We need a bed-top machine that slowly bends and straightens a patient's knee after surgery, with the patient lying back and doing nothing. We'd build about 1,000 a year and sell through rehab dealers, who rent them out, refit them to a new patient every few weeks and do their own repairs with hand tools. So refitting must need no tools, the pads must come off for washing, and the electronics and drive must be easy to reach.

It has to fit thighs of 380 to 450 mm and lower legs of 360 to 480 mm, knee to sole. Every one of those legs should go from 5° past straight to 105° of bend, at up to 150° a minute. Staff must be able to read the patient's own knee angle off the machine. The drive gives 45 N m at the knee in normal running and never more than 50. Allow for a 13.5 kg leg: 85 N under the thigh, 50 N under the calf, and a 150 N push on the sole. Length settings must hold 500 N. The foot angle should set from 20° toes-up to 30° toes-down and hold 30 N m.

It sits on an ordinary mattress beside the other leg, so keep it under 1.3 m long and 500 mm wide with the cords plugged in, and under 15 kg so one person can carry it. Power is 24 V from an external medical supply, 25 W at most, and we'll certify to IEC 60601-1. The patient needs a stop button in the hand, and if power goes the leg must stay where it is. No moving gap that a finger can reach should close below 25 mm.

The designer's answer:

The leg sets the geometry. A knee machine only feels right if its hinge lies on the patient's knee, so I want a hinge on each side, nothing rigid crossing between them at the joint, and a frame whose thigh and calf lengths follow the leg. The hip end stays put and the foot end rolls. That makes a slider-crank with one freedom: base, thigh, calf, carriage.

**Where to push**

The obvious drive is a screw in the base that pulls the foot carriage. It loses near straight. With the longest leg at full stretch, one radian of knee moves the carriage only about 94 mm, so 45 N m needs 45 / 0.094 = 480 N. In mid-swing it is about 350 mm and 130 N. The screw would be sized by the worst few degrees. If I drive the hinge itself, straight is no special place and the base stays two bare rails.

A hinge on one side only would leave the bed clearer. But the thigh's load would then hang 151 mm inboard of one pair of knee bearings, whose centres are 8.2 mm apart, so any play in them would grow 18 times at the leg. So there are two sides, and since nothing rigid joins them at the thigh, both must be driven.

Two motors would need electronics to keep them in step. I use one motor and a cross shaft under the calf, with a chain up to each knee. At 50 N m, half the torque crosses the 12 mm shaft as 8.3 N m. Over the 321 mm between the sprockets that twists it 0.9°, or 0.3° at the knee.

**Torque, from leg to motor**

Lifting the longest leg off straight takes (85 N x 345 mm + 50 N x 302 mm) / 1.94 = 23 N m, where 1.94 is the hinge's turn per turn of the thigh. I estimate 15 N m more for the frame, which leaves about 7 of the 45 for a stiff knee.

The gear motor gives 7 N m at 5 rpm. I add a further 9:1. In one chain stage on a 15-tooth sprocket that means 135 teeth, a wheel 273 mm across. I split it: spur gears 18 to 54, then chain 15 to 45, whose big wheel is 91 mm at the pitch line. The knee could then turn at 200° a minute, and 7 x 9 = 63 N m is about 58 after losses. A motor current limit of 0.7 A would give 58 x 0.7 / 0.8 = 51, so it must be set slightly lower to hold the peak to 50.

At that peak the pinion's tooth load is 5.56 N m / 11.25 mm / cos 20° = 526 N, and the gearhead is rated for 360 N radial. So a small milled bridge carries a bearing outboard of the pinion. Each chain pulls 25 N m / 45.5 mm = 550 N, or 1,100 N if one side does all the work, against about 3.5 kN breaking load for 04C chain.

Each knee turns on two 17 x 30 x 7 ball bearings in a turned boss. Sprocket, stub flange and disc are bolted face to face, so drive torque never enters the stub's shaft. A spring-applied brake on the motor holds the leg without power. Behind 1,998:1 it needs only 50 / 1,998 = 0.025 N m, gear friction ignored.

**Fitting the leg**

Thigh and calf share one lipped aluminium channel, each sliding on a T-shaped bar. A lever on each side draws a 4 mm steel pin out of notches 10 mm apart. The pin also stands in a slot of the T-bar, so it keys the two together and the lever's pivot carries none of the load. If one side takes the full 500 N, the pin sees 40 MPa in shear and the 2.5 mm lip 50 MPa in bearing. I give settings for thighs of 340 to 500 and lower legs of 320 to 540 mm, so dealers aren't caught out by an unusual patient. That range sets the 1,100 mm rails: the longest leg at its straight limit puts the lower pivot 1,008 mm from the hip bar.

The patient's hip joint lies some 80 mm above the machine's hip pivot, so the knee bends further than the hinge turns, and by an amount that depends on the leg. I engrave the knee dials in patient's flexion for a middling leg, with a figure every 10°, and place the limits at -10° and 120° so that other legs still get their range.

The foot cradle turns on two notched hubs. One bail behind the sole pulls both teeth out together, in 15° steps.

**Making it**

At 1,000 a year extrusion dies and moulds both make sense. Rails, channels, T-bars, carriages and the cross housing are 6063 extrusions, most of them milled afterwards. Side plates, discs and leg plates are laser-cut 6061, then bored or drilled. Stubs and knee sprockets are C45. The six covers are moulded in flame-rated PC-ABS, and levers and hip pivot blocks in glass-filled nylon. Gear motor, gears, small sprockets, chains, bearings, switches and connectors are bought. The small sprockets' keyways must be centred on a tooth gap within 0.5°, because they time one knee to the other.

**Wires and stopping**

Apart from the supply and hand switch, all electrics ride on the calf, so no wire crosses the knee. Motor leads run through the cross housing and sensor leads behind the near side plate. Both come up into a chamber that a wall in the near cover parts from the chain. The stop button's break contact feeds the relay coil and the transistor behind it, so a welded relay contact doesn't defeat it, and pulling the plug stops the machine too. An open limit switch blocks one direction only, so the knee can turn back.

**Putting it together**

Each side plate is built up with boss, stub, sprocket, inner cover and calf slide, then dowelled and screwed to the cross housing. Shaft, sprockets, chains and gears follow, then outer covers, thigh links, tray and foot. The base is built on its own with its carriages, the frame is set on it and joined at four pivots, and the pods and pads go on last. The two pods come off alone, three screws each, and open the board, gears and chain tensioners. The angle sensor and limit switches sit under the near inner cover with no hatch, the motor comes out only with the far side plate off, and a chain needs the knee disc and outer cover off. Those repairs are strip-downs, the price of a slim housing. A flush hatch in the near inner cover must open the sensor and switches once the calf is set long, because the calf bar slides past that cover 0.5 mm away. Its seat and fixings in the 2.5 mm wall have still to be worked out. Motor and chains would need a wider housing, so I ask the buyer whether those two may stay bench jobs.

**Check against the brief**

- Leg lengths: met, 340 to 500 and 320 to 540 mm, without tools.
- Knee range: met. The worst leg in the brief's range reaches about 7° past straight, and all pass 105°. The full -10 to 120° belongs to a middling leg. At my extreme settings the longest stops near -5°, while the shortest can be taken to -14°, so staff must set its limit. Until they have, the controller may pass 0° on the dial only while the straighten key is held, because staff must drive the knee to the limit they set.
- Angle reading: met, true within about 5°. Ticks alone would leave staff counting from one end, so both dials carry figures 5 mm high.
- Speed and torque: met for 150° a minute and 45 N m running. The 50 peak is not yet held: 0.7 A gives about 51, so the limit must come down and needs calibrating at the knee.
- Thigh, calf and sole loads: to be tested on the whole frame. The sole plate alone sees 150 N x 55 mm / 165 mm³ = 50 MPa with the push 100 mm above the ankle.
- Length hold, 500 N: met at the latches, which would take it on one side alone. The knees need it shared: 250 N x 33.5 / 8.2 from the thigh and 550 N x 14 / 8.2 from the chain then put 2.0 kN on each outer bearing, against about 2.5 kN static. Unshared, one would see 3.0 kN. The pins have 0.2 mm of play in their notches, so the sharing has still to be shown; failing that, the bearings must stand further apart.
- Foot angle: met, 22° up to 38° down. The 30 N m is to be tested. Shared, each tooth carries 606 N and bends at about 295 MPa; one tooth alone would see 590 and yield in common steel of 355. So the bail is of S700MC, which yields at 700 MPa. The aluminium between the hub's notches then takes the same 1,212 N, and the test must cover that too. The ankle scale has a figure at each notch, in degrees up or down from a square foot, and a nick in the leg plate's rim points to it.
- Size: met, 438 mm wide with plugs and 1.29 m long. The frame is 1.15 m long, and a seat pad reaching 330 mm behind the hip bar would make that 1.45 m. So the pad ends 170 mm behind the bar: 1.12 + 0.17 = 1.29 m.
- Mass: met on paper. I budget 11 kg; a tally of pieces gives nearer 12.5 with supply and hand switch. To be weighed.
- Power: met, 24 V x (0.7 + 0.15 + 0.025 A) = 21 W, plus the relay coil.
- Stop, power loss and IEC 60601-1: to be tested. The covers have no seals, so they take a damp cloth, not a spill. Drinks get spilt in bed, so the board needs a protective coating, which isn't specified yet. The keys still let a drink in: they need a membrane, and its seat has to be worked out, because only about 1 mm of flat face lies between the large keys and the panel strip's plinth. Then comes a spill test.
- Finger gaps: missed. With a 380 mm thigh and a 480 mm lower leg at the straight limit, the pods come down to about 18 mm above the bed, though the cross housing stays 31 mm over the rails. With the shortest thigh and longest calf set together these fall to about 5 and 18 mm, and nothing interlocks the two lengths. At the sling I estimate 27 mm at full bend. Hip and lower pivots must both sit at least 45 mm higher. The patient's hip doesn't rise with them, so knee limits and dials must be worked out anew, and the new straight limit takes back about 16 mm: 5 + 45 - 16 = 34 mm on a flat bed. Both this gap and the sling's must then be measured on a soft mattress.
- Washing and repair: pads pull off on hook-and-loop tape. Access is missed in part: gears and board are easy to reach; motor, chains and sensors are not.
- Volume: the processes suit 1,000 a year.

One more thing is open: the carriage skirts clear a flat bed by 4 mm, but hang only 1 mm above the rails' undersides, so a soft mattress may rub them once the feet sink in. The rails need broader, taller feet, tried on a mattress under the full leg.

The model that follows doesn't yet have the higher pivots with their new limits and dials, the hatch, the key membrane, the board's coating, the lower current limit or the new feet. All of them hold up its release, and so does the buyer's answer on motor and chains.

design.py (build123d, millimetres) builds the pieces and their assembly, and ends with product, the parts list, where each made piece names the folder of its shop programs. Its other words: bodies: what moves as one, the first standing still; joins: how the copies of a body hold; joints: a tree, each at 0 in the pose drawn; stops: copies that meet at the end of a range; loops: pins that close a linkage; couples: gears, screws, belts and cables; followers: pushed along until they touch; springs: their two ends; cables: drawn only; order: each copy with the way it comes from, and how far; show: about six seconds of the product at work; beside: lies by the product; yearly: how many are made in a year; spec: the ratings, loads, sizes and flows of such a product; drives: what moves each axis; tools: tool points with their payload. Part 1 of 4:

FILE: design.py
"""Continuous passive motion machine for the knee: a driven knee hinge on a rolling frame.

Side pieces are drawn in their link's plane: x along the link, y up from it, z across the bed.
Sizes that end in _Y are distances from the machine's middle plane."""

import math
from functools import cache

from build123d import *


# ---------------------------------------------------------------- axes and pose
NEAR, FAR = SIDES = (1, -1)
HIP_Z = 17  # hip pivot above the bed
THIGH_ANGLE = 58
KNEE_ON_STRUT = (347, -56)  # the strut passes beside the knee axis
CALF_ANGLE = -18
ANKLE = (254, 12)  # on the calf, from the knee
FOOT_ANGLE = -8
PIVOT_U, PIVOT_Z = 306, 50  # lower pivot: along the calf, above the bed
FLEXION_RANGE, HIP_JOINT_Z = (-10, 120), 97  # the patient's knee, and the height of the hip joint
NOTCH_PITCH, OVERRUN = 10, 1  # a slide runs this far past its last notch
THIGH_SETTINGS, CALF_SETTINGS = (-10, 150), (-20, 200)  # thighs of 340 to 500 and calves of 320 to 540
DIAL_LEG = (50, 70)  # the dial is exact at these two settings, and within 5 deg for the shortest and the longest leg
THIGH_TRAVEL, CALF_TRAVEL = [(short - OVERRUN, long + OVERRUN) for short, long in (THIGH_SETTINGS, CALF_SETTINGS)]
ANKLE_STEP, ANKLE_TRAVEL = 15, 30
TIGHT = 0.02  # holes for dowels, bearings and keys are this much under size


def polar(r, angle, about=(0, 0)):
    return about[0] + r * math.cos(math.radians(angle)), about[1] + r * math.sin(math.radians(angle))


def turned(point, angle, about=(0, 0)):
    return polar(point[1], angle + 90, polar(point[0], angle, about))


def bearing_to(point, start=(0, 0)):
    return math.degrees(math.atan2(point[1] - start[1], point[0] - start[0]))


def solve(miss, low, high):
    """Where a rising function passes through nought."""
    for _ in range(50):
        middle = (low + high) / 2
        low, high = (middle, high) if miss(middle) < 0 else (low, middle)
    return middle


KNEE = turned(KNEE_ON_STRUT, THIGH_ANGLE, (0, HIP_Z))
PIVOT = (PIVOT_U, (PIVOT_Z - polar(PIVOT_U, CALF_ANGLE, KNEE)[1]) / math.cos(math.radians(CALF_ANGLE)))
PIVOT_X = turned(PIVOT, CALF_ANGLE, KNEE)[0]


def posture(strut, thigh, calf):
    """For an angle of the strut and the two settings: the patient's flexion, and the turn of the knee hinge from its pose as drawn."""
    knee, pivot = turned((KNEE_ON_STRUT[0] + thigh, KNEE_ON_STRUT[1]), strut, (0, HIP_Z)), (PIVOT[0] + calf, PIVOT[1])
    slope = math.degrees(math.asin((PIVOT_Z - knee[1]) / math.hypot(*pivot))) - bearing_to(pivot)
    return bearing_to(knee, (0, HIP_JOINT_Z)) - slope - bearing_to((ANKLE[0] + calf, ANKLE[1])), strut - slope - THIGH_ANGLE + CALF_ANGLE


def knee_turn(flexion, leg=DIAL_LEG):
    return round(posture(solve(lambda strut: posture(strut, *leg)[0] - flexion, 15, 95), *leg)[1], 1)


KNEE_RANGE = [knee_turn(FLEXION_RANGE[0]), knee_turn(FLEXION_RANGE[1], (0, 0))]  # a short leg needs the most turn to bend fully

# ---------------------------------------------------------------- base
FOOT_D, FOOT_H = 20, 3  # rubber feet
RAIL_Y, RAIL_W, RAIL_H, RAIL_WALL = 80, 32, 18, 2
RAIL_L = 1100  # for the longest leg, straight
RAIL_Z, RAIL_TOP = FOOT_H + RAIL_H / 2, FOOT_H + RAIL_H
TRACK_H, TRACK_DEPTH = 13.6, 7.5  # groove for the rollers
RAIL_PORTS, RAIL_PORT_R = (4.7, 20), 3.8  # screw ports from the inner side
HIP_BAR_W, HIP_BAR_H, HIP_BAR_Y = 20, 25, 173
FOOT_BAR_T = 12
RAIL_X = HIP_BAR_W / 2
SLEEVE_L, SLEEVE_NECK, SLEEVE_W, SLEEVE_WALL = 60.4, 12, 64, 2.2
CLIP_X, CLIP_L, CLIP_H, CLIP_Y = 776, 40, 30, 119.5  # soft cord clip beside the near rail, clear of the carriage
CLIP_JAW, CLIP_GAP, CLIP_SOLE_Y = 3.4, 2.6, RAIL_Y + 4
CARRIAGE_L, CARRIAGE_Y, CARRIAGE_WALL = 108, 113, 4
CARRIAGE_LOW, CARRIAGE_ROOF, CARRIAGE_TOP = FOOT_H + 1, RAIL_TOP + 1, RAIL_TOP + 5  # above the bed
LUG_Y, LUG_T, LUG_R, LUG_FOOT = 108.8, 8.6, 13, 24
ROLLER_D, ROLLER_W, ROLLER_X = 13, 6, 36
ROLLER_Z = RAIL_Z - TRACK_H / 2 + ROLLER_D / 2
PAD_X, PAD_L, PAD_H, PAD_PLAY = 49, 10, 12, 0.15  # side pads, which run on the floor of the groove
PAD_T, PAD_SCREW_Z = CARRIAGE_Y - (RAIL_Y + RAIL_W - TRACK_DEPTH) - PAD_PLAY, RAIL_Z + 2.5

# ---------------------------------------------------------------- sliding section, thigh and calf
CHANNEL_H, CHANNEL_D, CHANNEL_WEB, CHANNEL_FLANGE = 32, 15, 4, 3
LIP_H, LIP_T = 4, 2.5
SLIDE_PLAY = 0.25
HEAD_H = CHANNEL_H - 2 * CHANNEL_FLANGE - 2 * SLIDE_PLAY
HEAD_T = CHANNEL_D - CHANNEL_WEB - LIP_T - 2 * SLIDE_PLAY
NECK_H, HEAD_CORNER = HEAD_H - 2 * LIP_H, 0.8
NOTCH_W, STOP_SLOT_W, STOP_SLOT_DEPTH = 4.2, 5, 2.25

# ---------------------------------------------------------------- latch lever, from its pivot
LEVER_PIN_D, LATCH_PIN_D, LATCH_ARM, LEVER_LIFT = 6, 4, 38, 7.5
LATCH_PIN_L, LATCH_PIN_OUT, LATCH_SLOT_W, LEVER_PLAY = 20, 9, 4.15, 0.4  # the pin keys lip to slider, and the loose pivot takes none of that load
LATCH_LEVEL = CHANNEL_H / 2 - CHANNEL_FLANGE - LATCH_PIN_D / 2  # above the channel's middle
LEVER_GAP, LEVER_FLOOR, LEVER_BODY, LEVER_HUB, LEVER_W = 0.5, 4, 12, 15.2, 27.5
LEVER_BOSS_R, LATCH_BOSS_R, HANDLE_T, LEVER_TAIL = 6.2, 4.4, 4.2, 44
HANDLE = [(7.5, 12.5), (7.5, 20, 9), (-12, 36, 50), (-31, 46, 18), (-46, 40.5, 6), (-48, 34)]
LEVER_SPRING = (20, 7.8)  # along the tail, across it
SPRING_D, SPRING_WIRE, SPRING_FREE, SPRING_HOLE, SPRING_SEAT = 6, 0.6, 17, 6.5, 7
LATCH_FLOOR = LATCH_LEVEL - LATCH_BOSS_R - LATCH_ARM * math.sin(math.radians(LEVER_LIFT))
LATCH_ROOM = (-8, 46)  # along the tail
SPRING_PAD = 4  # the tail's underside below the pivot
SPRING_L = LATCH_LEVEL - SPRING_PAD - LATCH_FLOOR + SPRING_SEAT

# ---------------------------------------------------------------- thigh
STRUT_Y = 193.5  # the channel's back
STRUT_ENDS, STRUT_NOSE_R = (45, 353), 20
STRUT_PINS, STRUT_PIN_DEPTH = (52, 61), 7.5
STRUT_STOPS = (234, 279)
BLOCK_Y, BLOCK_TOP_Y, BLOCK_HUB_Y = 178.7, 196.5, 174.2
BLOCK_R, BLOCK_W, BLOCK_L, BLOCK_WALL = 16.5, 38, 127, 2.6
HIP_SHOULDER, HIP_BUSH_D = (10, 16), 12
THIGH_BAR_START = 76
THIGH_LEVER_S = 130
LATCH_BLOCK_ENDS, LATCH_BLOCK_T, LATCH_BLOCK_EAR, LATCH_BLOCK_BOLTS = (100, 171), 20, 7.5, (150, 164)
STRAP_AT, STRAP_TILT = (215, 0), -7  # the sling slopes toward the knee as the back of the thigh does
STRAP_W, STRAP_T, STRAP_TAIL = 50, 2.5, 80  # its tails set the sling's depth
LOOP_WIRE, LOOP_GAP, LOOP_HOLES, LOOP_FOOT_D, LOOP_FOOT_T = 5, 6, 72, 10, 2  # footman loop for 50 mm webbing
TAPE_W, TAPE_T = 25, 3  # hook-and-loop tape, closed
CLOTH_T, FLEECE_T, FLEECE_RIM = 1.5, 5, 3
SLING_Y, SLING_DEPTH, SLING_R, SLING_BEND = 148.5, 96, 90, 20
SLING_SIDE = [(-16, -113), (38, -113), (38, 25, 20), (-66, 86, 28), (-110, 82, 22), (-126, 45, 20), (-117, -34, 20)]
SEAT_PLAN = [(-170, 188, 20), (-68, 188, 6), (-70, 160, 6), (-48, 152, 8), (-48, 108, 1), (12, 108)]

# ---------------------------------------------------------------- knee
DISC_D, DISC_T, DISC_Y = 145, 5, 169.5
DISC_BAR_SCREWS, DISC_SCREW_SINK = (-24, 0, 24), 0.9
CAP_D, CAP_H, CAP_WALL, CAP_SCREW_R = 78, 5, 2, 33
SCALE_T, SCALE_RADII = 0.5, (44, 70.5)
TICK_W, TICK_DEPTH, POINTER_R = 0.15, 0.3, 79
FIGURE_W, FIGURE_H, FIGURE_STEP, FIGURE_LINE = 2.8, 5, 4, 0.5
KNEE_FIGURES_R, ANKLE_FIGURES_R = 51.2, 31.9  # inside the ticks
STUB_D, STUB_FLANGE_D, STUB_PILOT_D, STUB_SPIGOT_D = 17, 62, 20, 30
STUB_END_Y, STUB_TAIL_Y, STUB_TAIL_D, STUB_TAIL_FLAT = 140.3, 136.7, 4, 1.5
STUB_BOLT_R, DOWEL_D, DOWEL_L, DOWEL_SLIP = 23, 4, 12, 4.03
KNEE_BEARING, SHAFT_BEARING, PINION_BEARING = (17, 30, 7), (12, 24, 6), (10, 19, 5)  # 6903, 6901 and 6800
SEAT_LEAD = 0.4  # chamfer at a bearing's seat
BOSS_Y, BOSS_D, BOSS_FLANGE_D, BOSS_FLANGE_T = 143, 42, 64, 4
BOSS_TURN, BOSS_BOLT_R, BOSS_SCREW_R = 120, 26, 18
BORE_CLIP_T, BORE_CLIP_GROOVE = 1.2, 31.4  # DIN 472
STOP_PIN_R, STOP_PIN_D, STOP_PIN_ON_DISC, OVERTRAVEL = 36.5, 6, -145, 1.2
DISC_DOWN = -90  # the middle of the scale, and of the sprocket's two pin holes
POINTER_ANGLE = DISC_DOWN + THIGH_ANGLE - CALF_ANGLE
STOP_PIN_ANGLE = STOP_PIN_ON_DISC + THIGH_ANGLE - CALF_ANGLE
STOP_SLOT = (STOP_PIN_ANGLE + KNEE_RANGE[0] - OVERTRAVEL, STOP_PIN_ANGLE + KNEE_RANGE[1] + OVERTRAVEL)
SENSOR_D, SENSOR_T, SENSOR_EAR_T, SENSOR_FOOT, SENSOR_GRIP = 16, 3, 1.2, 3, 0.03  # screwed to the bearing boss, its rotor tight on the flat
SENSOR_Y = BOSS_Y - SENSOR_FOOT - SENSOR_T
SWITCH_L, SWITCH_T, SWITCH_HOLES, SWITCH_PLUNGER, SWITCH_TAG = 18.5, 5.3, 13, -1.5, 4
SWITCH_FOOT, SWITCH_TOP, SWITCH_FREE, SWITCH_OPENS, SWITCH_HOME = -2.5, 4.5, 7.2, 6.4, 5.1  # case and plunger above the screws

# ---------------------------------------------------------------- drive: spur gears to the cross shaft, a chain to each knee
PITCH, ROLLER, CHAIN_PIN, CHAIN_INSIDE, CHAIN_INNER, CHAIN_OUTER, CHAIN_W, CHAIN_H = 6.35, 3.3, 2.31, 3.1, 4.8, 0.76, 7.9, 6.02  # ISO 606 04C-1
BIG, SMALL, CHAIN_LINKS = 45, 15, 90
TOOTH_W, TOOTH_TIP, TOOTH_RELIEF = 2.8, 1.4, 30  # the tips are relieved on both sides at this angle
MODULE, PINION_TEETH, WHEEL_TEETH, BACKLASH, PRESSURE_ANGLE = 1.25, 18, 54, 0.1, 20
SHAFT, MOTOR_ANGLE = (176, -63), -14  # far enough down the calf to leave a finger's room under the sling, and over the rails
MOTOR = polar(MODULE * (PINION_TEETH + WHEEL_TEETH) / 2, MOTOR_ANGLE, SHAFT)
CHAIN_Y, HUB_L, HUB_D = 160.5, 11, 22
HUB_STEP_D, HUB_STEP_L, KEYWAY_R, HUB_PLAY, HUB_FLOAT = 15, 0.5, 7.8, 0.02, 0.15  # the step touches only the bearing's inner ring
WHEEL_Y, WHEEL_W, PINION_W, PINION_L, PINION_HUB_D = CHAIN_Y + HUB_L / 2, 8, 9, 18, 17
PINION_Y = WHEEL_Y + WHEEL_W - PINION_L
SPROCKET_T, SPROCKET_WEB_R = 5, 41
SHAFT_D, SHAFT_GROOVE, CLIP_T, CLIP_SLOT, SHAFT_END, SHAFT_CHAMFER = 12, 11.5, 1, 1.1, 1.3, 0.4  # DIN 471
KEY_W, KEY_SINK, KEYS = 4, 2.5, (10, 20)  # DIN 6885
PINION_GROOVE, PINION_KEY_W, PINION_KEY_SINK, PINION_KEY_L, PINION_KEYWAY_R = 9.6, 3, 1.8, 14, 6.4  # DIN 471 and 6885
GEARHEAD_D, GEARHEAD_L, MOTOR_D, MOTOR_L, BRAKE_D, BRAKE_L = 42, 70, 40, 60, 30, 24
MOTOR_BOSS_D, MOTOR_BOLT_R, MOTOR_BOLT_TURN, MOTOR_THREAD = 25, 17.5, 25, 9
BRIDGE_R, BRIDGE_FOOT, BRIDGE_FOOT_R, BRIDGE_GAP, BRIDGE_LIP, BRIDGE_SEAT = 13, 21, 8, 27, 1, 20.3  # it carries the pinion's outer bearing
SHOE_SCREW, SHOE_OFFSET, SHOE_D, SHOE_T = (148.5, -29), 5, 26, 10  # half a turn of the cam takes up 0.7% of the chain
CAM_D, CAM_FLANGE_D, CAM_FLANGE_T, CAM_PIN_D = 20, 24, 1.2, 4  # a pin in its second hole turns it


def pitch_radius(teeth):
    return PITCH / 2 / math.sin(math.pi / teeth)


def normals(circles):
    """The outward direction of each straight that runs anticlockwise from one circle (x, y, r) to the next; a negative radius is a hollow."""
    return [bearing_to(b, a) - math.degrees(math.acos((a[2] - b[2]) / math.dist(a[:2], b[:2]))) for a, b in zip(circles, circles[1:] + circles[:1])]


def chain_course(cam_turn):
    """Round knee sprocket, small sprocket and shoe: each arc and straight as (pitches, centre or start, radius, first angle, degrees a pitch)."""
    wheels = [(0, 0, pitch_radius(BIG)), (*SHAFT, pitch_radius(SMALL)), (*polar(SHOE_OFFSET, cam_turn, SHOE_SCREW), -(SHOE_D + CHAIN_H) / 2 - 0.1)]
    ways, course = normals(wheels), []
    for k, ((*centre, r), (*following, next_r)) in enumerate(zip(wheels, wheels[1:] + wheels[:1])):
        step, leave = 2 * math.degrees(math.asin(PITCH / 2 / r)), polar(r, ways[k], centre)
        course += [(((ways[k] - ways[k - 1]) % 360 - 360 * (r < 0)) / step, centre, r, ways[k - 1], step), (math.dist(leave, polar(next_r, ways[k], following)) / PITCH, leave, 0, ways[k] + 90, 0)]
    return course


CAM_TURN = solve(lambda turn: sum(run[0] for run in chain_course(turn)) - CHAIN_LINKS, 65, 240)
SHOE = polar(SHOE_OFFSET, CAM_TURN, SHOE_SCREW)


def chain_pins():
    """Every pin, from one that lies in a gap of the knee sprocket."""
    course, pins = chain_course(CAM_TURN), []
    along = (POINTER_ANGLE - course[0][3]) / course[0][4] % 1
    for pitches, at, r, angle, step in course:
        while along < pitches:
            pins.append(polar(r, angle + along * step, at) if r else polar(along * PITCH, angle, at))
            along += 1
        along -= pitches
    return pins


SHAFT_TURN = bearing_to(max(chain_pins()), SHAFT)
MOTOR_TURN = MOTOR_ANGLE + 180 + 180 / PINION_TEETH - (SHAFT_TURN - MOTOR_ANGLE) * WHEEL_TEETH / PINION_TEETH

# ---------------------------------------------------------------- side housings
RAISED_Y, LOBE_Y, PLATE_Y, PART_Y, FACE_Y, POD_Y = 133.5, 146, 149, 154, 168.5, 183.5
WALL, TONGUE_H, PLATE_INSET = 2.5, 2, 3.2
PLATE_T = PART_Y - PLATE_Y
LOBE_R, POD_R, POD_STEP, RAISED_STEP = 71, 55, 2.3, 2.5
POD_V = -64
POD_REAR, POD_FRONT = (146, POD_V), (197.5, POD_V)
HOUSING = [(0, 0, LOBE_R), (34, -74, -10), (84, -123, -30), (*POD_REAR, POD_R), (*POD_FRONT, POD_R), (164, POD_V + POD_R + 20, -20)]
RAISED = [*HOUSING, (88, 0, 27.5), (-8, -22, 49.5)]
OUTER_SCREWS = [(73, 31), (139, -7), polar(59, 248), (88, -78)]
POD_SCREWS = [(104, -52.5), (143, -107.7)]  # the pods come off alone, for board, gears and tensioners
POD_FRONT_SCREW, POD_SCREW_WELL, POD_SCREW_SINK = (238, -79), 6.2, 4  # this one goes in from outside, behind the plugs
SHELL_SCREWS = OUTER_SCREWS + POD_SCREWS
SHELL_TUBE_D, SHELL_WELL_D, INSERT_D, INSERT_L = 11, 7, 4, 6
WIRE_HOLE, WIRE_HOLE_D, GROMMET_BORE = (180, -101), 18, 14  # a lead's plug passes the grommet
GUARD, GUARD_T = [(164, POD_V - POD_R + 1.2), (164, -88, 4), (201, -88, 22), (201, POD_V + POD_R - 1.3)], 2  # the wall between the near chain and all leads
PLATE_WINDOW = [(30, 48, 5), (-22, 52, 5)]
PANEL_AT, PANEL_ANGLE = (173, -50), -31
KEY_PITCH, SET_KEY_ROW, STRIP_ROW = 48, -44, -25.5
JOG_KEY_D, SET_KEY_D, KEY_PROUD, KEY_FLANGE, KEY_RIM, KEY_TRAVEL = 35, 13, 1.5, 1.8, 1.6, 1
STRIP_L, STRIP_W, PLINTH_H = 80, 11, 0.8
JOG_KEYS = [turned((s * KEY_PITCH / 2, 0), PANEL_ANGLE, PANEL_AT) for s in (-1, 1)]
SET_KEYS = [turned((s * KEY_PITCH / 2, SET_KEY_ROW), PANEL_ANGLE, PANEL_AT) for s in (-1, 1)]
BEEPER_HOLE = turned((0, SET_KEY_ROW), PANEL_ANGLE, PANEL_AT)
LAMPS = [(u + 22.5, v) for u, v in JOG_KEYS]
SOCKETS = [(228, POD_V + s * 25) for s in (1, -1)]  # hand switch, supply
SOCKET_HOLE, SOCKET_PLATE_R, SOCKET_PLATE_W, SOCKET_PLATE_ARC = 12.2, 39, 18, 82  # GX12 sockets
BOARD_Y, BOARD_T = 171, 1.6
BOARD = [(130, -40, 20), (128, -78, 18), (174, -94, 12), (201.5, -88, 18), (201.5, -38, 18)]
BOARD_SCREWS = [(122, -36), (118, -70), (186, -26), (202, -96)]
HEADERS = {6: ((211, -44), 90), 4: ((209, -78), 90), 5: ((188, -98), 0)}  # place and turn, by their number of ways
TACT_H = 5
COIL_ENDS, COIL_R, COIL_TURNS, CORD_D, WIRE_D = ((424, -268, 148), (476, -312, 16)), 10.5, 18, 3.5, 1.2

# ---------------------------------------------------------------- calf
CROSS_WALL, CROSS_SHAFT_R, CROSS_MOTOR_R, CROSS_PORT_R = 2.2, 13, 23.7, 5.5
CROSS_TOP = SHAFT[1] + CROSS_SHAFT_R
CROSS_PORTS = [(157, CROSS_TOP - CROSS_PORT_R), (197, -89.5), (238.5, CROSS_TOP - CROSS_PORT_R)]
CROSS_DOWELS, CROSS_DOWEL_R, CROSS_DOWEL_DEPTH = [(180, -80.5), (198, CROSS_TOP - 4.5)], 4.2, 7.5
TRAY_ENDS, TRAY_T, TRAY_SCREW = (156, 240), 2, (CROSS_DOWELS[1][0], 25)
TRAY_PATH = [(-100, 12), (-45, 0, 60), (45, 0, 60), (100, 12)]
TRAY_TAPES, TRAY_CORNER = (173, 223), 10
CALF_BAR_Y, CALF_BAR_V = 118, -30  # the channel's back and its middle
CALF_BAR_ENDS, CALF_BAR_MITRE = (-55, 314), 35
CALF_LEVER = (168, CALF_BAR_V + LATCH_LEVEL)
GUIDE_ENDS, GUIDE_SCREWS = (108, 222), [(116, 3.5), (130, -3.5), (176, -3.5), (212, -3.5)]
CALF_STOP_U, CALF_BAR_SCREWS = -48, (GUIDE_ENDS[1] - CALF_TRAVEL[0] + 8.5 / 2, 276, 306)  # the first head is the short stop
RULE_ENDS, RULE_W = (20, 296), 11
LEG_Y, LEG_T, LEG_R, EAR_R = 110, 8, 19, 27
LEG = [(*ANKLE, EAR_R), (224, -20, -9), (234, -40, 6), (290, -55, -9), (*PIVOT, LEG_R), (308, -58, 25), (304, -30, 16), (296, 3, -15)]
TIE_U, TIE_T, TIE_FLANGE, TIE_ENDS, TIE_SCREWS = 299, 2.5, 26, (-124, -78), [(316, -88), (316, -114)]
PIVOT_CAP_D, ANKLE_CAP_D, SMALL_CAP_H, PEG_D = 36, 49, 5, 6

# ---------------------------------------------------------------- foot, from the ankle
CHEEK_Y, CHEEK_R, CRADLE_T = 109, 45, 3
CRADLE_BEND, CRADLE_BACK, CRADLE_CORNER_Y, CRADLE_LOW = 55, 86, 94, -21
ANKLE_HUB_D, ANKLE_HUB_Y, JOURNAL_D, HUB_SCREW_R, HUB_SEAT_Y = 54, 78.8, 30, 9.5, 97.5
INDEX_W, INDEX_DEPTH, INDEX_L, ANKLE_PIN_R = 3.6, 5, 4, 21.5
ANKLE_SCALE_RADII, ANKLE_SCALE_ARC, ANKLE_SCALE_AT = (27.5, 42), 106, 180
BAIL_Y, BAIL_T, BAIL_H, BAIL_BACK, BAIL_TRAVEL = 81.6, 3, 30, 112, 8
LINK_W, LINK_BOLTS, LINK_PIN_D, LINK_PIN_THREAD = 16, (33.5, 49), 5, 10  # a link steadies each arm of the bail on its hub's axis
BAIL_SPRING_AT, BAIL_SPRING_D, BAIL_SPRING_WIRE, BAIL_SPRING_FREE = 58, 8, 0.7, 34
BAIL_TONGUE_W, BAIL_TONGUES = 5.2, (3, BAIL_TRAVEL + 2)  # a tongue stands this far in each end of the spring, and stays in it when the bail is pulled
SOLE_T, SOLE_W, SOLE_ENDS, SOLE_SCREWS = 3, 110, (-45, 165), [(y, q) for y in (-32, 32) for q in (-6, 30)]
SOLE_FRONT = CRADLE_BACK - CRADLE_T - SOLE_T
BOOT_FRONT, BOOT_Y, BOOT_SEAM = -28, 62, 0.5
BOOT_PATH = [(BOOT_FRONT, -BOOT_SEAM), (BOOT_FRONT, -BOOT_Y, 50), (SOLE_FRONT - TAPE_T, -BOOT_Y, 25), (SOLE_FRONT - TAPE_T, BOOT_Y, 25), (BOOT_FRONT, BOOT_Y, 50), (BOOT_FRONT, BOOT_SEAM)]
BOOT_INSTEP, BOOT_HEEL, BOOT_TOE, BOOT_TOE_SLANT = 54, -45, 161, (12, 15)  # its toe end rises toward the sole and the big toe
BOOT_RIM, BOOT_STRAP = 8, (70, 135)

# ---------------------------------------------------------------- drawing aids
UP, DOWN = (Align.CENTER, Align.CENTER, Align.MIN), (Align.CENTER, Align.CENTER, Align.MAX)
THREAD_PITCH = {3: 0.5, 4: 0.7, 5: 0.8, 6: 1, 8: 1.25}
CLEARANCE = {3: 3.4, 4: 4.5, 5: 5.5}


def bends(corners, closed=False):
    """Each corner (x, y, radius) as (where its arc starts, the arc's middle, where it ends, degrees to the left, radius)."""
    points, found = [Vector(*c[:2]) for c in corners], []
    for k, (corner, here) in enumerate(zip(corners, points)):
        if len(corner) < 3 or not corner[2] or not closed and k in (0, len(points) - 1):
            found.append((here, here, here, 0, 0))
            continue
        come, go = (here - points[k - 1]).normalized(), (points[(k + 1) % len(points)] - here).normalized()
        turn = math.atan2(come.cross(go).Z, come.dot(go))
        lead, rise = corner[2] * abs(math.tan(turn / 2)), corner[2] * (1 / math.cos(turn / 2) - 1)
        found.append((here - come * lead, here + (go - come).normalized() * rise, here + go * lead, math.degrees(turn), corner[2]))
    return found


def joined(arcs):
    """The face inside arcs that straight lines join."""
    points, edges = [p for arc in arcs for p in arc[:3]], []
    if sum(a.cross(b).Z for a, b in zip(points, points[1:] + points[:1])) < 0:
        arcs = [arc[2::-1] for arc in reversed(arcs)]
    for arc, following in zip(arcs, arcs[1:] + arcs[:1]):
        if (arc[0] - arc[2]).length > 1e-6:
            edges.append(Edge.make_three_point_arc(*arc[:3]))
        if (arc[2] - following[0]).length > 1e-6:
            edges.append(Edge.make_line(arc[2], following[0]))
    return Face(Wire(edges))


def rounded(corners):
    """A polygon whose corners may have radii."""
    return joined(bends(corners, closed=True))


def both_ways(corners):
    """Half an outline, completed about the x axis."""
    return [*corners, *[(x, -y, *r) for x, y, *r in reversed(corners)]]


def wrapped(circles, inset=0):
    """The outline that runs anticlockwise round circles (x, y, r); a negative radius is a hollow."""
    circles = [(x, y, r - inset) for x, y, r in circles]
    outward, arcs = normals(circles), []
    for k, (*centre, r) in enumerate(circles):
        sweep = (outward[k] - outward[k - 1]) % 360 - 360 * (r < 0)
        arcs.append([Vector(*polar(r, outward[k - 1] + sweep * share, centre)) for share in (0, 0.5, 1)])
    return joined(arcs)


def shifted(path, by):
    """A bent path moved to its left."""
    points, moved = [Vector(*c[:2]) for c in path], []
    lefts = [(b - a).normalized().rotate(Axis.Z, 90) for a, b in zip(points, points[1:])]
    for here, before, after, bend in zip(points, lefts[:1] + lefts, lefts + lefts[-1:], bends(path)):
        there = here + (before + after) * (by / (1 + before.dot(after)))
        moved.append((there.X, there.Y, bend[4] and bend[4] - by * math.copysign(1, bend[3])))
    return moved


def band(path, thickness, inset=0):
    """The section of a sheet that lies to the left of a bent path."""
    corners = [*path, *reversed(shifted(path, thickness))]
    return rounded(shifted([corners[-1], *corners, corners[0]], inset)[1:-1])


def arc_slot(r, start, end, width):
    caps = [[Vector(*polar(width / 2, at + way, polar(r, at))) for way in ways] for at, ways in ((end, (0, 90, 180)), (start, (180, 270, 360)))]
    sides = [[Vector(*polar(r + s * width / 2, at)) for at in (start, (start + end) / 2, end)[::s]] for s in (1, -1)]
    return joined([sides[0], caps[0], sides[1], caps[1]])


def slot(start, end, width):
    """A round-ended slot along x, by its overall ends."""
    return wrapped([(start + width / 2, 0, width / 2), (end - width / 2, 0, width / 2)])


def sector(radii, arc):
    return joined([[Vector(*polar(r, s * k * arc / 2)) for k in (-1, 0, 1)] for r, s in zip(radii, (-1, 1))])


def level(face, z):
    return face.moved(Pos(0, 0, z))


def bore(d, depth):
    """A hole that goes down from each of the current locations."""
    Cylinder(d / 2, depth, align=DOWN, mode=Mode.SUBTRACT)


def tapped(size, depth):
    """A blind thread, drilled three pitches deeper."""
    bore(size, depth)
    bore(size - THREAD_PITCH[size], depth + 3 * THREAD_PITCH[size])


def countersunk(size, depth, sink=0):
    """The seat of an ISO 10642 screw, whose head lies sink below the face."""
    bore(CLEARANCE[size], depth)
    Cone(size / 2, 1.12 * size + sink, 0.62 * size + sink, align=DOWN, mode=Mode.SUBTRACT)


def post(d, height, mode=Mode.ADD, draft=1):
    """A drafted boss or well that hangs from each of the current locations; d is its tip."""
    Cone(d / 2, d / 2 + height * math.tan(math.radians(draft)), height, align=DOWN, mode=mode)


def facing(at, way):
    """A location on a face whose outward normal is way."""
    return Location(Plane(origin=at, z_dir=way))


def lathe(profile):
    """The half section (r, z) of a turned piece."""
    return rounded(profile).moved(Plane.XZ.location)


def other_hand(shape):
    with BuildPart() as piece:
        add(shape)
        mirror(about=Plane.XY, mode=Mode.REPLACE)
    return piece.part


# ---------------------------------------------------------------- base
@cache
def rail_section():
    half, floor = RAIL_H / 2, RAIL_W - TRACK_DEPTH
    with BuildSketch(mode=Mode.PRIVATE) as hollow:
        add(rounded([(RAIL_WALL - half, RAIL_WALL + 1, 3), (half - RAIL_WALL, RAIL_WALL + 1, 3), (half - RAIL_WALL, floor - RAIL_WALL), (RAIL_WALL - half, floor - RAIL_WALL)]))
        with Locations(*[(0, at) for at in RAIL_PORTS]):
            Circle(RAIL_PORT_R, mode=Mode.SUBTRACT)
        with Locations((0, 0), (0, floor)):
            Rectangle(2 * RAIL_PORT_R + 0.4, 2 * RAIL_PORTS[0], mode=Mode.SUBTRACT)
    with BuildSketch() as section:
        side = [(half, 0, 6), (half, RAIL_W, 0.8), (TRACK_H / 2, RAIL_W, 0.5), (TRACK_H / 2, floor, 0.5)]
        add(rounded([*side, *[(-x, y, r) for x, y, r in reversed(side)]]))
        add(hollow.sketch, mode=Mode.SUBTRACT)
        with Locations(*[(0, at) for at in RAIL_PORTS]):
            Circle((4 - THREAD_PITCH[4]) / 2, mode=Mode.SUBTRACT)
    return section.sketch


RAIL_THREAD = 15


def make_rail():
    with BuildPart() as rail:
        extrude(Plane.YZ * rail_section(), RAIL_L, dir=(1, 0, 0))
        with Locations(*[facing((x, 0, at), (way, 0, 0)) for x, way in ((0, -1), (RAIL_L, 1)) for at in RAIL_PORTS]):
            bore(4, RAIL_THREAD)
    return rail.part


RAIL_SCREW_Y = [s * (RAIL_Y + at) for s in (1, -1) for at in RAIL_PORTS]
HIP_THREAD = 16


def make_hip_bar():
    with BuildPart() as bar:
        with BuildSketch():
            RectangleRounded(HIP_BAR_W, HIP_BAR_H, 1)
        extrude(amount=HIP_BAR_Y, both=True)
        with Locations(*[facing((0, 0, s * HIP_BAR_Y), (0, 0, s)) for s in (1, -1)]):
            tapped(8, HIP_THREAD)
        with Locations(*[facing((-HIP_BAR_W / 2, RAIL_Z - HIP_Z, y), (-1, 0, 0)) for y in RAIL_SCREW_Y]):
            countersunk(4, HIP_BAR_W)
    return bar.part


def make_foot_bar():
    with BuildPart() as bar:
        with BuildSketch():
            RectangleRounded(FOOT_BAR_T, RAIL_H, 1)
        extrude(amount=RAIL_Y + RAIL_W, both=True)
        with Locations(*[facing((FOOT_BAR_T / 2, 0, y), (1, 0, 0)) for y in RAIL_SCREW_Y]):
            countersunk(4, FOOT_BAR_T)
    return bar.part


def sleeve_body(wall):
    """The flared sleeve from its mouth at the rail; with no wall, the room in it."""
    w, h, lean = HIP_BAR_W + 0.3 + 2 * wall, HIP_BAR_H + 0.3 + 2 * wall, 2 * math.tan(math.radians(0.7))
    with BuildPart() as body:
        for z, wide, r in ((0, SLEEVE_W - 2 * (SLEEVE_WALL - wall), 4), (SLEEVE_L - SLEEVE_NECK, w + SLEEVE_NECK * lean, 1.2), (SLEEVE_L, w, 1)):
            with BuildSketch(Plane.XY.offset(z)):
                RectangleRounded(wide, h + (SLEEVE_L - z) * lean, r + wall)
        loft(ruled=True)
    return body.part


def make_hip_sleeve():
    with BuildPart() as sleeve:
        add(sleeve_body(SLEEVE_WALL))
        add(sleeve_body(0), mode=Mode.SUBTRACT)
    return sleeve.part


CLIP_W = 2 * CLIP_JAW + CLIP_GAP


@cache
def make_cord_clip():
    """Its sole is bonded under the rail, as one more foot; its jaws take a cord when the machine is carried."""
    with BuildPart() as clip:
        extrude(rounded([(0, CLIP_SOLE_Y, 3), (CLIP_L, CLIP_SOLE_Y, 3), (CLIP_L, CLIP_Y + CLIP_W + 0.5, 1), (0, CLIP_Y + CLIP_W + 0.5, 1)]), FOOT_H, taper=1)
        for y in (CLIP_Y, CLIP_Y + CLIP_JAW + CLIP_GAP):
            with BuildSketch(Plane.XY.offset(FOOT_H)):
                with Locations((CLIP_L / 2, y + CLIP_JAW / 2)):
                    RectangleRounded(CLIP_L - 1, CLIP_JAW, 1.2)
            extrude(amount=CLIP_H - FOOT_H, taper=0.8)
    return clip.part


def carriage_section():
    low, roof, top, wall = CARRIAGE_LOW - PIVOT_Z, CARRIAGE_ROOF - PIVOT_Z, CARRIAGE_TOP - PIVOT_Z, CARRIAGE_Y - LUG_Y
    return rounded([(LUG_R + 1, 0), (top, 0), (top, wall + CARRIAGE_WALL, 3), (low, wall + CARRIAGE_WALL, 2), (low, wall, 0.5), (roof, wall, 0.5), (roof, -LUG_T, 0.5), (LUG_R + 1, -LUG_T)])


def lug_outline():
    top, r, end = CARRIAGE_TOP - PIVOT_Z, 6, CARRIAGE_L / 2 + 1
    return wrapped([(0, 0, LUG_R), (-LUG_FOOT, top + r, -r), (-end, top - r, r), (end, top - r, r), (LUG_FOOT, top + r, -r)])


ROLLERS, PADS = [[(s * x, z - PIVOT_Z) for s in (-1, 1)] for x, z in ((ROLLER_X, ROLLER_Z), (PAD_X, PAD_SCREW_Z))]
CARRIAGE_FACE = CARRIAGE_Y - LUG_Y + CARRIAGE_WALL


def make_carriage():
    with BuildPart() as carriage:
        extrude(Plane.YZ * carriage_section(), CARRIAGE_L / 2, both=True)
        with BuildSketch():
            with Locations((0, CARRIAGE_TOP - PIVOT_Z)):
                Rectangle(2 * CARRIAGE_L, PIVOT_Z, align=(Align.CENTER, Align.MIN))
            add(lug_outline(), mode=Mode.SUBTRACT)
        extrude(amount=-LUG_T, mode=Mode.SUBTRACT)
        bore(10, LUG_T)  # H7 for the bush
        with Locations(*[(*at, CARRIAGE_FACE) for at in ROLLERS]):
            bore(4, CARRIAGE_WALL)
        with Locations(*[(*at, CARRIAGE_FACE) for at in PADS]):
            countersunk(3, CARRIAGE_WALL)
    return carriage.part


PAD_HOLE = (0, PAD_SCREW_Z - RAIL_Z)


def make_side_pad():
    with BuildPart() as pad:
        Box(PAD_L, PAD_H, PAD_T, align=DOWN)
        with Locations(PAD_HOLE):
            bore(3, PAD_T)
    return pad.part


# ---------------------------------------------------------------- channels and their sliders
def channel_section():
    """Across x, from the back of the web up."""
    half, inside = CHANNEL_H / 2, CHANNEL_H / 2 - CHANNEL_FLANGE
    side = [(half, 0, 2), (half, CHANNEL_D, 1), (inside - LIP_H, CHANNEL_D, 0.4), (inside - LIP_H, CHANNEL_D - LIP_T), (inside, CHANNEL_D - LIP_T), (inside, CHANNEL_WEB)]
    return rounded([*side, *[(-x, *rest) for x, *rest in reversed(side)]])


def slider_section(neck):
    """A T that stands on its neck."""
    side = [(NECK_H / 2, 0), (NECK_H / 2, neck), (HEAD_H / 2, neck, HEAD_CORNER), (HEAD_H / 2, neck + HEAD_T, HEAD_CORNER)]
    return rounded([*side, *[(-x, *rest) for x, *rest in reversed(side)]])


def notches(latch, settings, way):
    return [latch + way * step for step in range(settings[0], settings[1] + 1, NOTCH_PITCH)]


def notch_slots(places):
    """Cuts across both lips, so that a channel fits either side."""
    reach = CHANNEL_H / 2 - CHANNEL_FLANGE
    return [slot(-reach, reach, NOTCH_W).moved(Location((x, 0, CHANNEL_D), 90)) for x in places]


def latch_room(pivot, way):
    """What a slider leaves free for the lever's tail; way: where the tail points."""
    ends = [pivot + way * reach for reach in LATCH_ROOM]
    return rounded([(ends[0], LATCH_FLOOR, 3), (ends[1], LATCH_FLOOR, 3), (ends[1], CHANNEL_H), (ends[0], CHANNEL_H)])


def latch_slot(pivot, way):
    """The latch pin's way through a slider's head."""
    return arc_slot(LATCH_ARM, *sorted(90 - way * (90 + turn) for turn in (-6, LEVER_LIFT + 0.8)), LATCH_SLOT_W).moved(Pos(pivot, LATCH_LEVEL))


THIGH_NOTCHES = notches(THIGH_LEVER_S - LATCH_ARM, THIGH_SETTINGS, 1)
CALF_NOTCHES = notches(CALF_LEVER[0] + LATCH_ARM, CALF_SETTINGS, -1)


def make_thigh_channel():
    start, end = STRUT_ENDS
    with BuildPart() as channel:
        extrude(Plane.YZ.offset(start) * channel_section(), end - start, dir=(1, 0, 0))
        with BuildSketch():
            with Locations((end - STRUT_NOSE_R, 0)):
                Rectangle(2 * STRUT_NOSE_R, 2 * CHANNEL_H, align=(Align.MIN, Align.CENTER))
                Circle(STRUT_NOSE_R, mode=Mode.SUBTRACT)
        extrude(amount=CHANNEL_D, mode=Mode.SUBTRACT)
        extrude(notch_slots(THIGH_NOTCHES), -LIP_T, mode=Mode.SUBTRACT)
        with Locations(*[(x, 0, CHANNEL_WEB) for x in STRUT_STOPS]):
            bore(4, CHANNEL_WEB)
        with Locations(*[facing((x, CHANNEL_H / 2, STRUT_PIN_DEPTH), (0, 1, 0)) for x in STRUT_PINS]):
            bore(4, CHANNEL_H)
    return channel.part


@cache
def make_near_calf_bar():
    start, end = CALF_BAR_ENDS
    slant = CHANNEL_H * math.tan(math.radians(CALF_BAR_MITRE))
    with BuildPart() as bar:
        extrude(Plane.YZ.offset(start) * channel_section(), end + slant - start, dir=(1, 0, 0))
        extrude(rounded([(end - slant, CHANNEL_H), (end + slant, -CHANNEL_H), (end + 2 * slant, CHANNEL_H)]), CHANNEL_D, mode=Mode.SUBTRACT)
        extrude(notch_slots(CALF_NOTCHES), -LIP_T, mode=Mode.SUBTRACT)
        with Locations((CALF_STOP_U, 0, CHANNEL_WEB)):
            bore(4, CHANNEL_WEB)
        with Locations(*[(x, 0, CHANNEL_WEB) for x in CALF_BAR_SCREWS]):
            bore(CLEARANCE[5], CHANNEL_WEB)
    return bar.part


def make_far_calf_bar():
    return other_hand(make_near_calf_bar())


THIGH_BAR_Y = DISC_Y + DISC_T
THIGH_NECK = STRUT_Y - CHANNEL_WEB - SLIDE_PLAY - HEAD_T - THIGH_BAR_Y
THIGH_SLOT = (STRUT_STOPS[0] - THIGH_TRAVEL[1] - 2, STRUT_STOPS[1] - THIGH_TRAVEL[0] + 2, STOP_SLOT_W)
LOOP_SCREWS = [polar(s * LOOP_HOLES / 2, STRAP_TILT, STRAP_AT) for s in (-1, 1)]
THIGH_THREADS = {(4, 7): [(x, 0) for x in LATCH_BLOCK_BOLTS] + LOOP_SCREWS, (5, 8.5): [(KNEE_ON_STRUT[0] + x, 0) for x in DISC_BAR_SCREWS]}  # by size and depth
THIGH_BAR_END, THIGH_BAR_RIM = KNEE_ON_STRUT[0] + 60, DISC_D / 2 - 0.5
THIGH_FLUTE, FLUTE_DEPTH = (305, THIGH_BAR_END, 10), 1.2


@cache
def make_near_thigh_bar():
    top = THIGH_NECK + HEAD_T
    with BuildPart() as bar:
        extrude(Plane.YZ.offset(THIGH_BAR_START) * slider_section(THIGH_NECK), THIGH_BAR_END - THIGH_BAR_START, dir=(1, 0, 0))
        with BuildSketch():  # the end follows the disc's rim
            with Locations(KNEE_ON_STRUT):
                Rectangle(DISC_D, DISC_D, align=(Align.MIN, Align.CENTER))
                Circle(THIGH_BAR_RIM, mode=Mode.SUBTRACT)
        extrude(amount=top, mode=Mode.SUBTRACT)
        extrude(level(slot(*THIGH_SLOT), top), -STOP_SLOT_DEPTH, mode=Mode.SUBTRACT)
        extrude(level(slot(*THIGH_FLUTE), top), -FLUTE_DEPTH, mode=Mode.SUBTRACT)
        extrude(latch_room(THIGH_LEVER_S, -1), THIGH_NECK, mode=Mode.SUBTRACT)
        extrude(level(latch_slot(THIGH_LEVER_S, -1), top), -HEAD_T, mode=Mode.SUBTRACT)
        for (size, depth), places in THIGH_THREADS.items():
            with Locations(*[facing((*at, 0), (0, 0, -1)) for at in places]):
                tapped(size, depth)
    return bar.part


def make_far_thigh_bar():
    return other_hand(make_near_thigh_bar())


GUIDE_NECK = PLATE_Y - (CALF_BAR_Y + CHANNEL_WEB + SLIDE_PLAY + HEAD_T)
GUIDE_SLOT = (GUIDE_ENDS[0] - STOP_SLOT_W, CALF_STOP_U + CALF_TRAVEL[1] + 2, STOP_SLOT_W)
GUIDE_SPRING = (CALF_LEVER[0] + LEVER_SPRING[0], PLATE_Y - RAISED_Y - LEVER_SPRING[1])
GUIDE_THREAD = 12


@cache
def make_far_calf_guide():
    start, end = GUIDE_ENDS
    with BuildPart() as guide:
        extrude(Plane.YZ.offset(start) * slider_section(GUIDE_NECK), end - start, dir=(1, 0, 0))
        extrude(latch_room(CALF_LEVER[0], 1), GUIDE_NECK, mode=Mode.SUBTRACT)
        extrude(level(slot(*GUIDE_SLOT), GUIDE_NECK + HEAD_T), -STOP_SLOT_DEPTH, mode=Mode.SUBTRACT)
        extrude(level(latch_slot(CALF_LEVER[0], 1), GUIDE_NECK + HEAD_T), -HEAD_T, mode=Mode.SUBTRACT)
        with Locations(*[facing((*at, 0), (0, 0, -1)) for at in GUIDE_SCREWS]):
            tapped(5, GUIDE_THREAD)
        with Locations(facing((GUIDE_SPRING[0], LATCH_FLOOR, GUIDE_SPRING[1]), (0, 1, 0))):
            bore(SPRING_HOLE, SPRING_SEAT)
    return guide.part


def make_near_calf_guide():
    return other_hand(make_far_calf_guide())


THIGH_LEVER_Y = STRUT_Y - CHANNEL_D - LEVER_GAP
LATCH_BLOCK_POCKET = THIGH_BAR_Y - THIGH_LEVER_Y + LEVER_HUB + 0.3
LATCH_BLOCK_SPRING = (THIGH_LEVER_S - LEVER_SPRING[0], THIGH_BAR_Y - THIGH_LEVER_Y + LEVER_SPRING[1])


def latch_block_outline():
    (start, end), half, r = LATCH_BLOCK_ENDS, NECK_H / 2, 4
    return wrapped([(start + r, r - half, r), (end - r, r - half, r), (end - r, half - r, r), (THIGH_LEVER_S + 14, half + 6, -6), (THIGH_LEVER_S, LATCH_LEVEL, LATCH_BLOCK_EAR),
                    (THIGH_LEVER_S - 14, LATCH_FLOOR + 6, -6), (start + r, LATCH_FLOOR - r, r)])


@cache
def make_far_latch_block():
    with BuildPart() as block:
        extrude(latch_block_outline(), LATCH_BLOCK_T)
        extrude(latch_room(THIGH_LEVER_S, -1), LATCH_BLOCK_POCKET, mode=Mode.SUBTRACT)
        with Locations((THIGH_LEVER_S, LATCH_LEVEL, LATCH_BLOCK_T)):
            bore(LEVER_PIN_D - TIGHT, LATCH_BLOCK_T)
        with Locations(*[(x, 0, LATCH_BLOCK_T) for x in LATCH_BLOCK_BOLTS]):
            bore(CLEARANCE[4], LATCH_BLOCK_T)
        with Locations(facing((LATCH_BLOCK_SPRING[0], LATCH_FLOOR, LATCH_BLOCK_SPRING[1]), (0, 1, 0))):
            bore(SPRING_HOLE, SPRING_SEAT)
    return block.part


def make_near_latch_block():
    return other_hand(make_far_latch_block())


LEVER_HOLES = [(0, LEVER_PIN_D + LEVER_PLAY, LEVER_HUB), (LATCH_ARM, LATCH_PIN_D - 2 * TIGHT, LEVER_BODY)]  # cored, then reamed


@cache
def lever_body():
    """Handle toward -x, tail toward +x; the face at z = 0 lies against the channel."""
    web = [(-5, -3.4), (LATCH_ARM, -3.4), (LATCH_ARM + 4, 5), (5, 7), (5, 19), (-12, 33), (-18, 36), (-6, 22, 14)]
    with BuildPart() as lever:
        extrude(rounded(web), LEVER_FLOOR, taper=1)
        loft([band(HANDLE, HANDLE_T), level(band(HANDLE, HANDLE_T, 0.35), LEVER_W)], ruled=True)
        extrude(rounded([(2.8, 0), (7, 0), (7, 15), (3.8, 15)]), LEVER_BODY - 0.4, taper=1)  # riser
        extrude(rounded([(4, 5), (LEVER_TAIL, 3, 1), (LEVER_TAIL, 6.5, 1.5), (4, 8.5)]), LEVER_BODY - 0.2, taper=1)  # the tail's back
        extrude(rounded([(4, -SPRING_PAD - 0.1), (LATCH_ARM - 2.5, -SPRING_PAD - 0.1), (LATCH_ARM - 2.5, -0.9), (4, -0.9)]), LEVER_BODY - 0.6, taper=0.6)  # spring pad
        with BuildSketch():
            Circle(LEVER_BOSS_R)
            with Locations((LATCH_ARM, 0)):
                Circle(LATCH_BOSS_R)
        extrude(amount=LEVER_BODY, taper=1)
        with BuildSketch(Plane.XY.offset(LEVER_BODY)):
            Circle(LEVER_PIN_D / 2 + 1.8)
        extrude(amount=LEVER_HUB - LEVER_BODY, taper=1)
    return lever.part


@cache
def make_right_lever():
    with BuildPart() as lever:
        add(lever_body())
        for x, d, depth in LEVER_HOLES:
            with Locations((x, 0, depth)):
                bore(d, depth)
    return lever.part


def make_left_lever():
    return other_hand(make_right_lever())


def spring_tube(d, wire, length):
    with BuildPart() as spring:
        with BuildSketch():
            Circle(d / 2)
            Circle(d / 2 - wire, mode=Mode.SUBTRACT)
        extrude(amount=length)
    return spring.part


def make_lever_spring():
    return spring_tube(SPRING_D, SPRING_WIRE, SPRING_L)


# ---------------------------------------------------------------- thigh
BLOCK_H = BLOCK_TOP_Y - BLOCK_Y
BLOCK_ROOF = STRUT_Y + 0.05 - BLOCK_Y
BLOCK_WELL = HIP_BAR_Y + HIP_SHOULDER[1] - 0.2 - BLOCK_Y


@cache
def block_body():
    half = BLOCK_W / 2
    with BuildPart() as body:
        extrude(wrapped([(0, 0, BLOCK_R), (STRUT_ENDS[0], 0, half), (BLOCK_L + 20, 0, half)]), BLOCK_H, taper=1)
        fillet(body.edges().group_by(Axis.Z)[-1], 2.5)
        with BuildSketch():  # hollow mouth
            with Locations((BLOCK_L + 40, 0)):
                Circle(45)
        extrude(amount=BLOCK_H, taper=-1, mode=Mode.SUBTRACT)
        with Locations((0, 0, BLOCK_H)):
            post(17, BLOCK_H - BLOCK_WELL, Mode.SUBTRACT)
    return body.part


def block_moulding():
    inside = CHANNEL_H / 2 + 0.05 + BLOCK_ROOF * math.tan(math.radians(0.6))
    with BuildPart() as block:
        add(block_body())
        extrude(rounded(both_ways([(STRUT_ENDS[0] - 0.16, inside), (BLOCK_L + 10, inside)])), BLOCK_ROOF, taper=0.6, mode=Mode.SUBTRACT)  # socket for the channel
        for hub, depth, inset in ((9.1, BLOCK_WELL - BLOCK_WALL, 0), (11.2, BLOCK_ROOF, 0.1)):  # pockets round the hub and the well
            with BuildSketch():
                add(wrapped([(0, 0, BLOCK_R), (STRUT_ENDS[0], 0, BLOCK_W / 2)], BLOCK_WALL + inset))
                with Locations((STRUT_ENDS[0] - BLOCK_WALL - inset, 0)):
                    Rectangle(BLOCK_W, BLOCK_W, align=(Align.MIN, Align.CENTER), mode=Mode.SUBTRACT)
                Circle(hub, mode=Mode.SUBTRACT)
                Rectangle(2 * BLOCK_L, 2 + 2 * inset, mode=Mode.SUBTRACT)
            extrude(amount=depth, taper=0.6, mode=Mode.SUBTRACT)
        post(18, BLOCK_Y - BLOCK_HUB_Y)
        with Locations(facing((0, 0, BLOCK_HUB_Y - BLOCK_Y), (0, 0, -1))):
            post(HIP_BUSH_D - 0.65, BLOCK_WELL + BLOCK_Y - BLOCK_HUB_Y, Mode.SUBTRACT, 0.6)
    return block.part


BLOCK_PINS = [(x, BLOCK_W / 2, STRUT_Y - STRUT_PIN_DEPTH - BLOCK_Y) for x in STRUT_PINS]


def make_pivot_block():
    with BuildPart() as block:
        add(block_moulding())
        with Locations((0, 0, BLOCK_H)):
            bore(HIP_BUSH_D, BLOCK_TOP_Y - BLOCK_HUB_Y)
        with Locations(*[facing(at, (0, 1, 0)) for at in BLOCK_PINS]):
            bore(4, BLOCK_W)
    return block.part

LOOP_Y = THIGH_BAR_Y - LOOP_GAP - LOOP_WIRE / 2  # the wire that the strap goes round
STRAP_SLOPE = bearing_to((LOOP_Y, 0), (0, SLING_R - SLING_DEPTH)) + math.degrees(math.asin((SLING_R + STRAP_T + LOOP_WIRE / 2) / math.hypot(LOOP_Y, SLING_R - SLING_DEPTH)))


def trough(y):
    """The height of the cloth's underside on its straight flank, and of the flanks' meeting point at y = 0."""
    return SLING_R - SLING_DEPTH - SLING_R / math.cos(math.radians(STRAP_SLOPE)) + y * math.tan(math.radians(STRAP_SLOPE))


SLING_PATH = [(-SLING_Y, 110), (-SLING_Y, trough(SLING_Y), SLING_BEND), (0, trough(0), SLING_R), (SLING_Y, trough(SLING_Y), SLING_BEND), (SLING_Y, 110)]
THIGH_FLEECE_PATH = shifted(SLING_PATH, CLOTH_T)
ACROSS_X = Plane((0, 0, 0), x_dir=(0, 0, 1), z_dir=(-1, 0, 0))  # a side view of a section that is extruded along z


def thigh_pad(path, thickness, rim):
    """Its edges are cut square to the cloth."""
    with BuildSketch(ACROSS_X) as side:
        add(rounded(SLING_SIDE))
        if rim:
            offset(amount=rim)
    with BuildPart() as drape:
        extrude(band(path, thickness), SLING_Y, both=True)
        extrude(side.sketch, 2 * SLING_Y, both=True, mode=Mode.INTERSECT)
    under = band(shifted(path, -thickness), thickness)
    with BuildPart() as pad:
        thicken([face for face in drape.faces() if all(under.distance_to((v.X, v.Y, 0)) < 0.01 for v in face.vertices())], -thickness)
    return pad.part


def make_thigh_sling():
    return thigh_pad(SLING_PATH, CLOTH_T, 0)


def make_thigh_fleece():
    return thigh_pad(THIGH_FLEECE_PATH, FLEECE_T, FLEECE_RIM)


SEAT_TOP = HIP_Z + HIP_BAR_H / 2 + TAPE_T
SEAT_PATH = [(SEAT_PLAN[0][0], 0), (-34, 0, 20), (-16, SEAT_TOP, 12), (SEAT_PLAN[-1][0], SEAT_TOP)]


def make_seat_fleece():
    with BuildPart() as fleece:
        extrude(band(SEAT_PATH, FLEECE_T), 200, both=True)
        extrude(Plane.XZ * rounded(both_ways(SEAT_PLAN)), 60, both=True, mode=Mode.INTERSECT)
    return fleece.part


# ---------------------------------------------------------------- knee
STUB_BOLTS = [polar(STUB_BOLT_R, 45 + 90 * k) for k in range(4)]
STOP_PIN_HOLES = [polar(STOP_PIN_R, s * (STOP_PIN_ON_DISC - DISC_DOWN)) for s in (1, -1)]  # one for each side of the machine
STUB_DOWEL = polar(STUB_BOLT_R, DISC_DOWN)  # it holds the sprocket on the stub, and clocks the disc
CAP_SCREWS = [(s * CAP_SCREW_R, 0) for s in (-1, 1)]
DISC_BAR_HOLES = [(x, -KNEE_ON_STRUT[1]) for x in DISC_BAR_SCREWS]
DISC_CHAMFER = 1


def make_knee_disc():
    with BuildPart() as disc:
        Cylinder(DISC_D / 2, DISC_T, align=UP)
        chamfer(disc.edges().group_by(Axis.Z)[-1], DISC_CHAMFER)
        with Locations((0, 0, DISC_T)):
            bore(STUB_PILOT_D, DISC_T)
            with Locations(*STUB_BOLTS):
                countersunk(5, DISC_T, DISC_SCREW_SINK)
            with Locations(*CAP_SCREWS):
                bore(3, DISC_T)
            with Locations(STUB_DOWEL):
                bore(DOWEL_SLIP, DISC_T)
        with Locations(*[facing((*at, 0), (0, 0, -1)) for at in DISC_BAR_HOLES]):
            countersunk(5, DISC_T)
    return disc.part


@cache
def cap_body(d, height):
    with BuildPart() as body:
        Cone(d / 2, d / 2 - 0.1 * height, height, align=UP)
        fillet(body.edges().group_by(Axis.Z)[-1], 0.6 * height)
    return body.part


def knee_cap_body():
    with BuildPart() as body:
        add(cap_body(CAP_D, CAP_H))
        with Locations(*[(*at, CAP_H) for at in CAP_SCREWS]):
            countersunk(3, CAP_H)
    return body.part


def make_knee_cap():
    with BuildPart() as cap:
        add(knee_cap_body())
        with BuildSketch():
            Circle(CAP_D / 2 - CAP_WALL - 0.4)
            with Locations(*CAP_SCREWS):
                Circle(4.2, mode=Mode.SUBTRACT)
        extrude(amount=CAP_H - CAP_WALL, taper=6, mode=Mode.SUBTRACT)
    return cap.part


def ring_ticks(radii, angles, long_every):
    """Tick marks as lines from the rim inward."""
    return [(polar(radii[1] - 2, a), polar(radii[1] - (12 if k % long_every == 0 else 7), a)) for k, a in enumerate(angles)]


CORNERS = [(x * FIGURE_W / 2, y * FIGURE_H / 2) for y in (-1, 0, 1) for x in (-1, 1)]
STROKES = {"-": "23", "0": "01540", "1": "15", "2": "453201", "3": "4510 23", "4": "423 15", "5": "542310", "6": "540132", "7": "451", "8": "01540 23", "9": "324510"}  # from corner to corner


def ring_figures(r, marks, way):
    """Numbers in straight strokes, from (number, angle); they read outward along the radius, or inward if way is -1."""
    lines = []
    for number, angle in marks:
        for k, figure in enumerate(str(number)):
            shift = (k - (len(str(number)) - 1) / 2) * FIGURE_STEP
            for stroke in STROKES[figure].split():
                points = [turned((CORNERS[int(c)][0] + shift, CORNERS[int(c)][1]), angle + 90 - 90 * way, polar(r, angle)) for c in stroke]
                lines += zip(points, points[1:])
    return lines


KNEE_SCALE, ANKLE_SCALE, STRIP = sector(SCALE_RADII, 180), sector(ANKLE_SCALE_RADII, ANKLE_SCALE_ARC), slot(-STRIP_L / 2, STRIP_L / 2, STRIP_W)
RULE = rounded(both_ways([(s * (RULE_ENDS[1] - RULE_ENDS[0]) / 2, RULE_W / 2, 1) for s in (-1, 1)]))
ANKLE_TICKS = [(polar(ANKLE_SCALE_RADII[1] - 2, a), polar(ANKLE_SCALE_RADII[1] - 5.5, a)) for a in range(-ANKLE_TRAVEL, ANKLE_TRAVEL + 1, ANKLE_STEP)]
RULE_TICKS = [((x, RULE_W / 2 - 1), (x, -3 if k % 2 == 0 else 0)) for k, x in enumerate(range(-130, 131, NOTCH_PITCH))]


def knee_ticks(side):
    """Every 5 deg of the patient's flexion, which changes faster than the hinge turns."""
    return ring_ticks(SCALE_RADII, [-side * knee_turn(flexion) for flexion in range(FLEXION_RANGE[0], FLEXION_RANGE[1] + 1, 5)], 2)


def knee_figures(side):
    """One at each long tick."""
    return ring_figures(KNEE_FIGURES_R, [(flexion, -side * knee_turn(flexion)) for flexion in range(FLEXION_RANGE[0], FLEXION_RANGE[1] + 1, 10)], side)
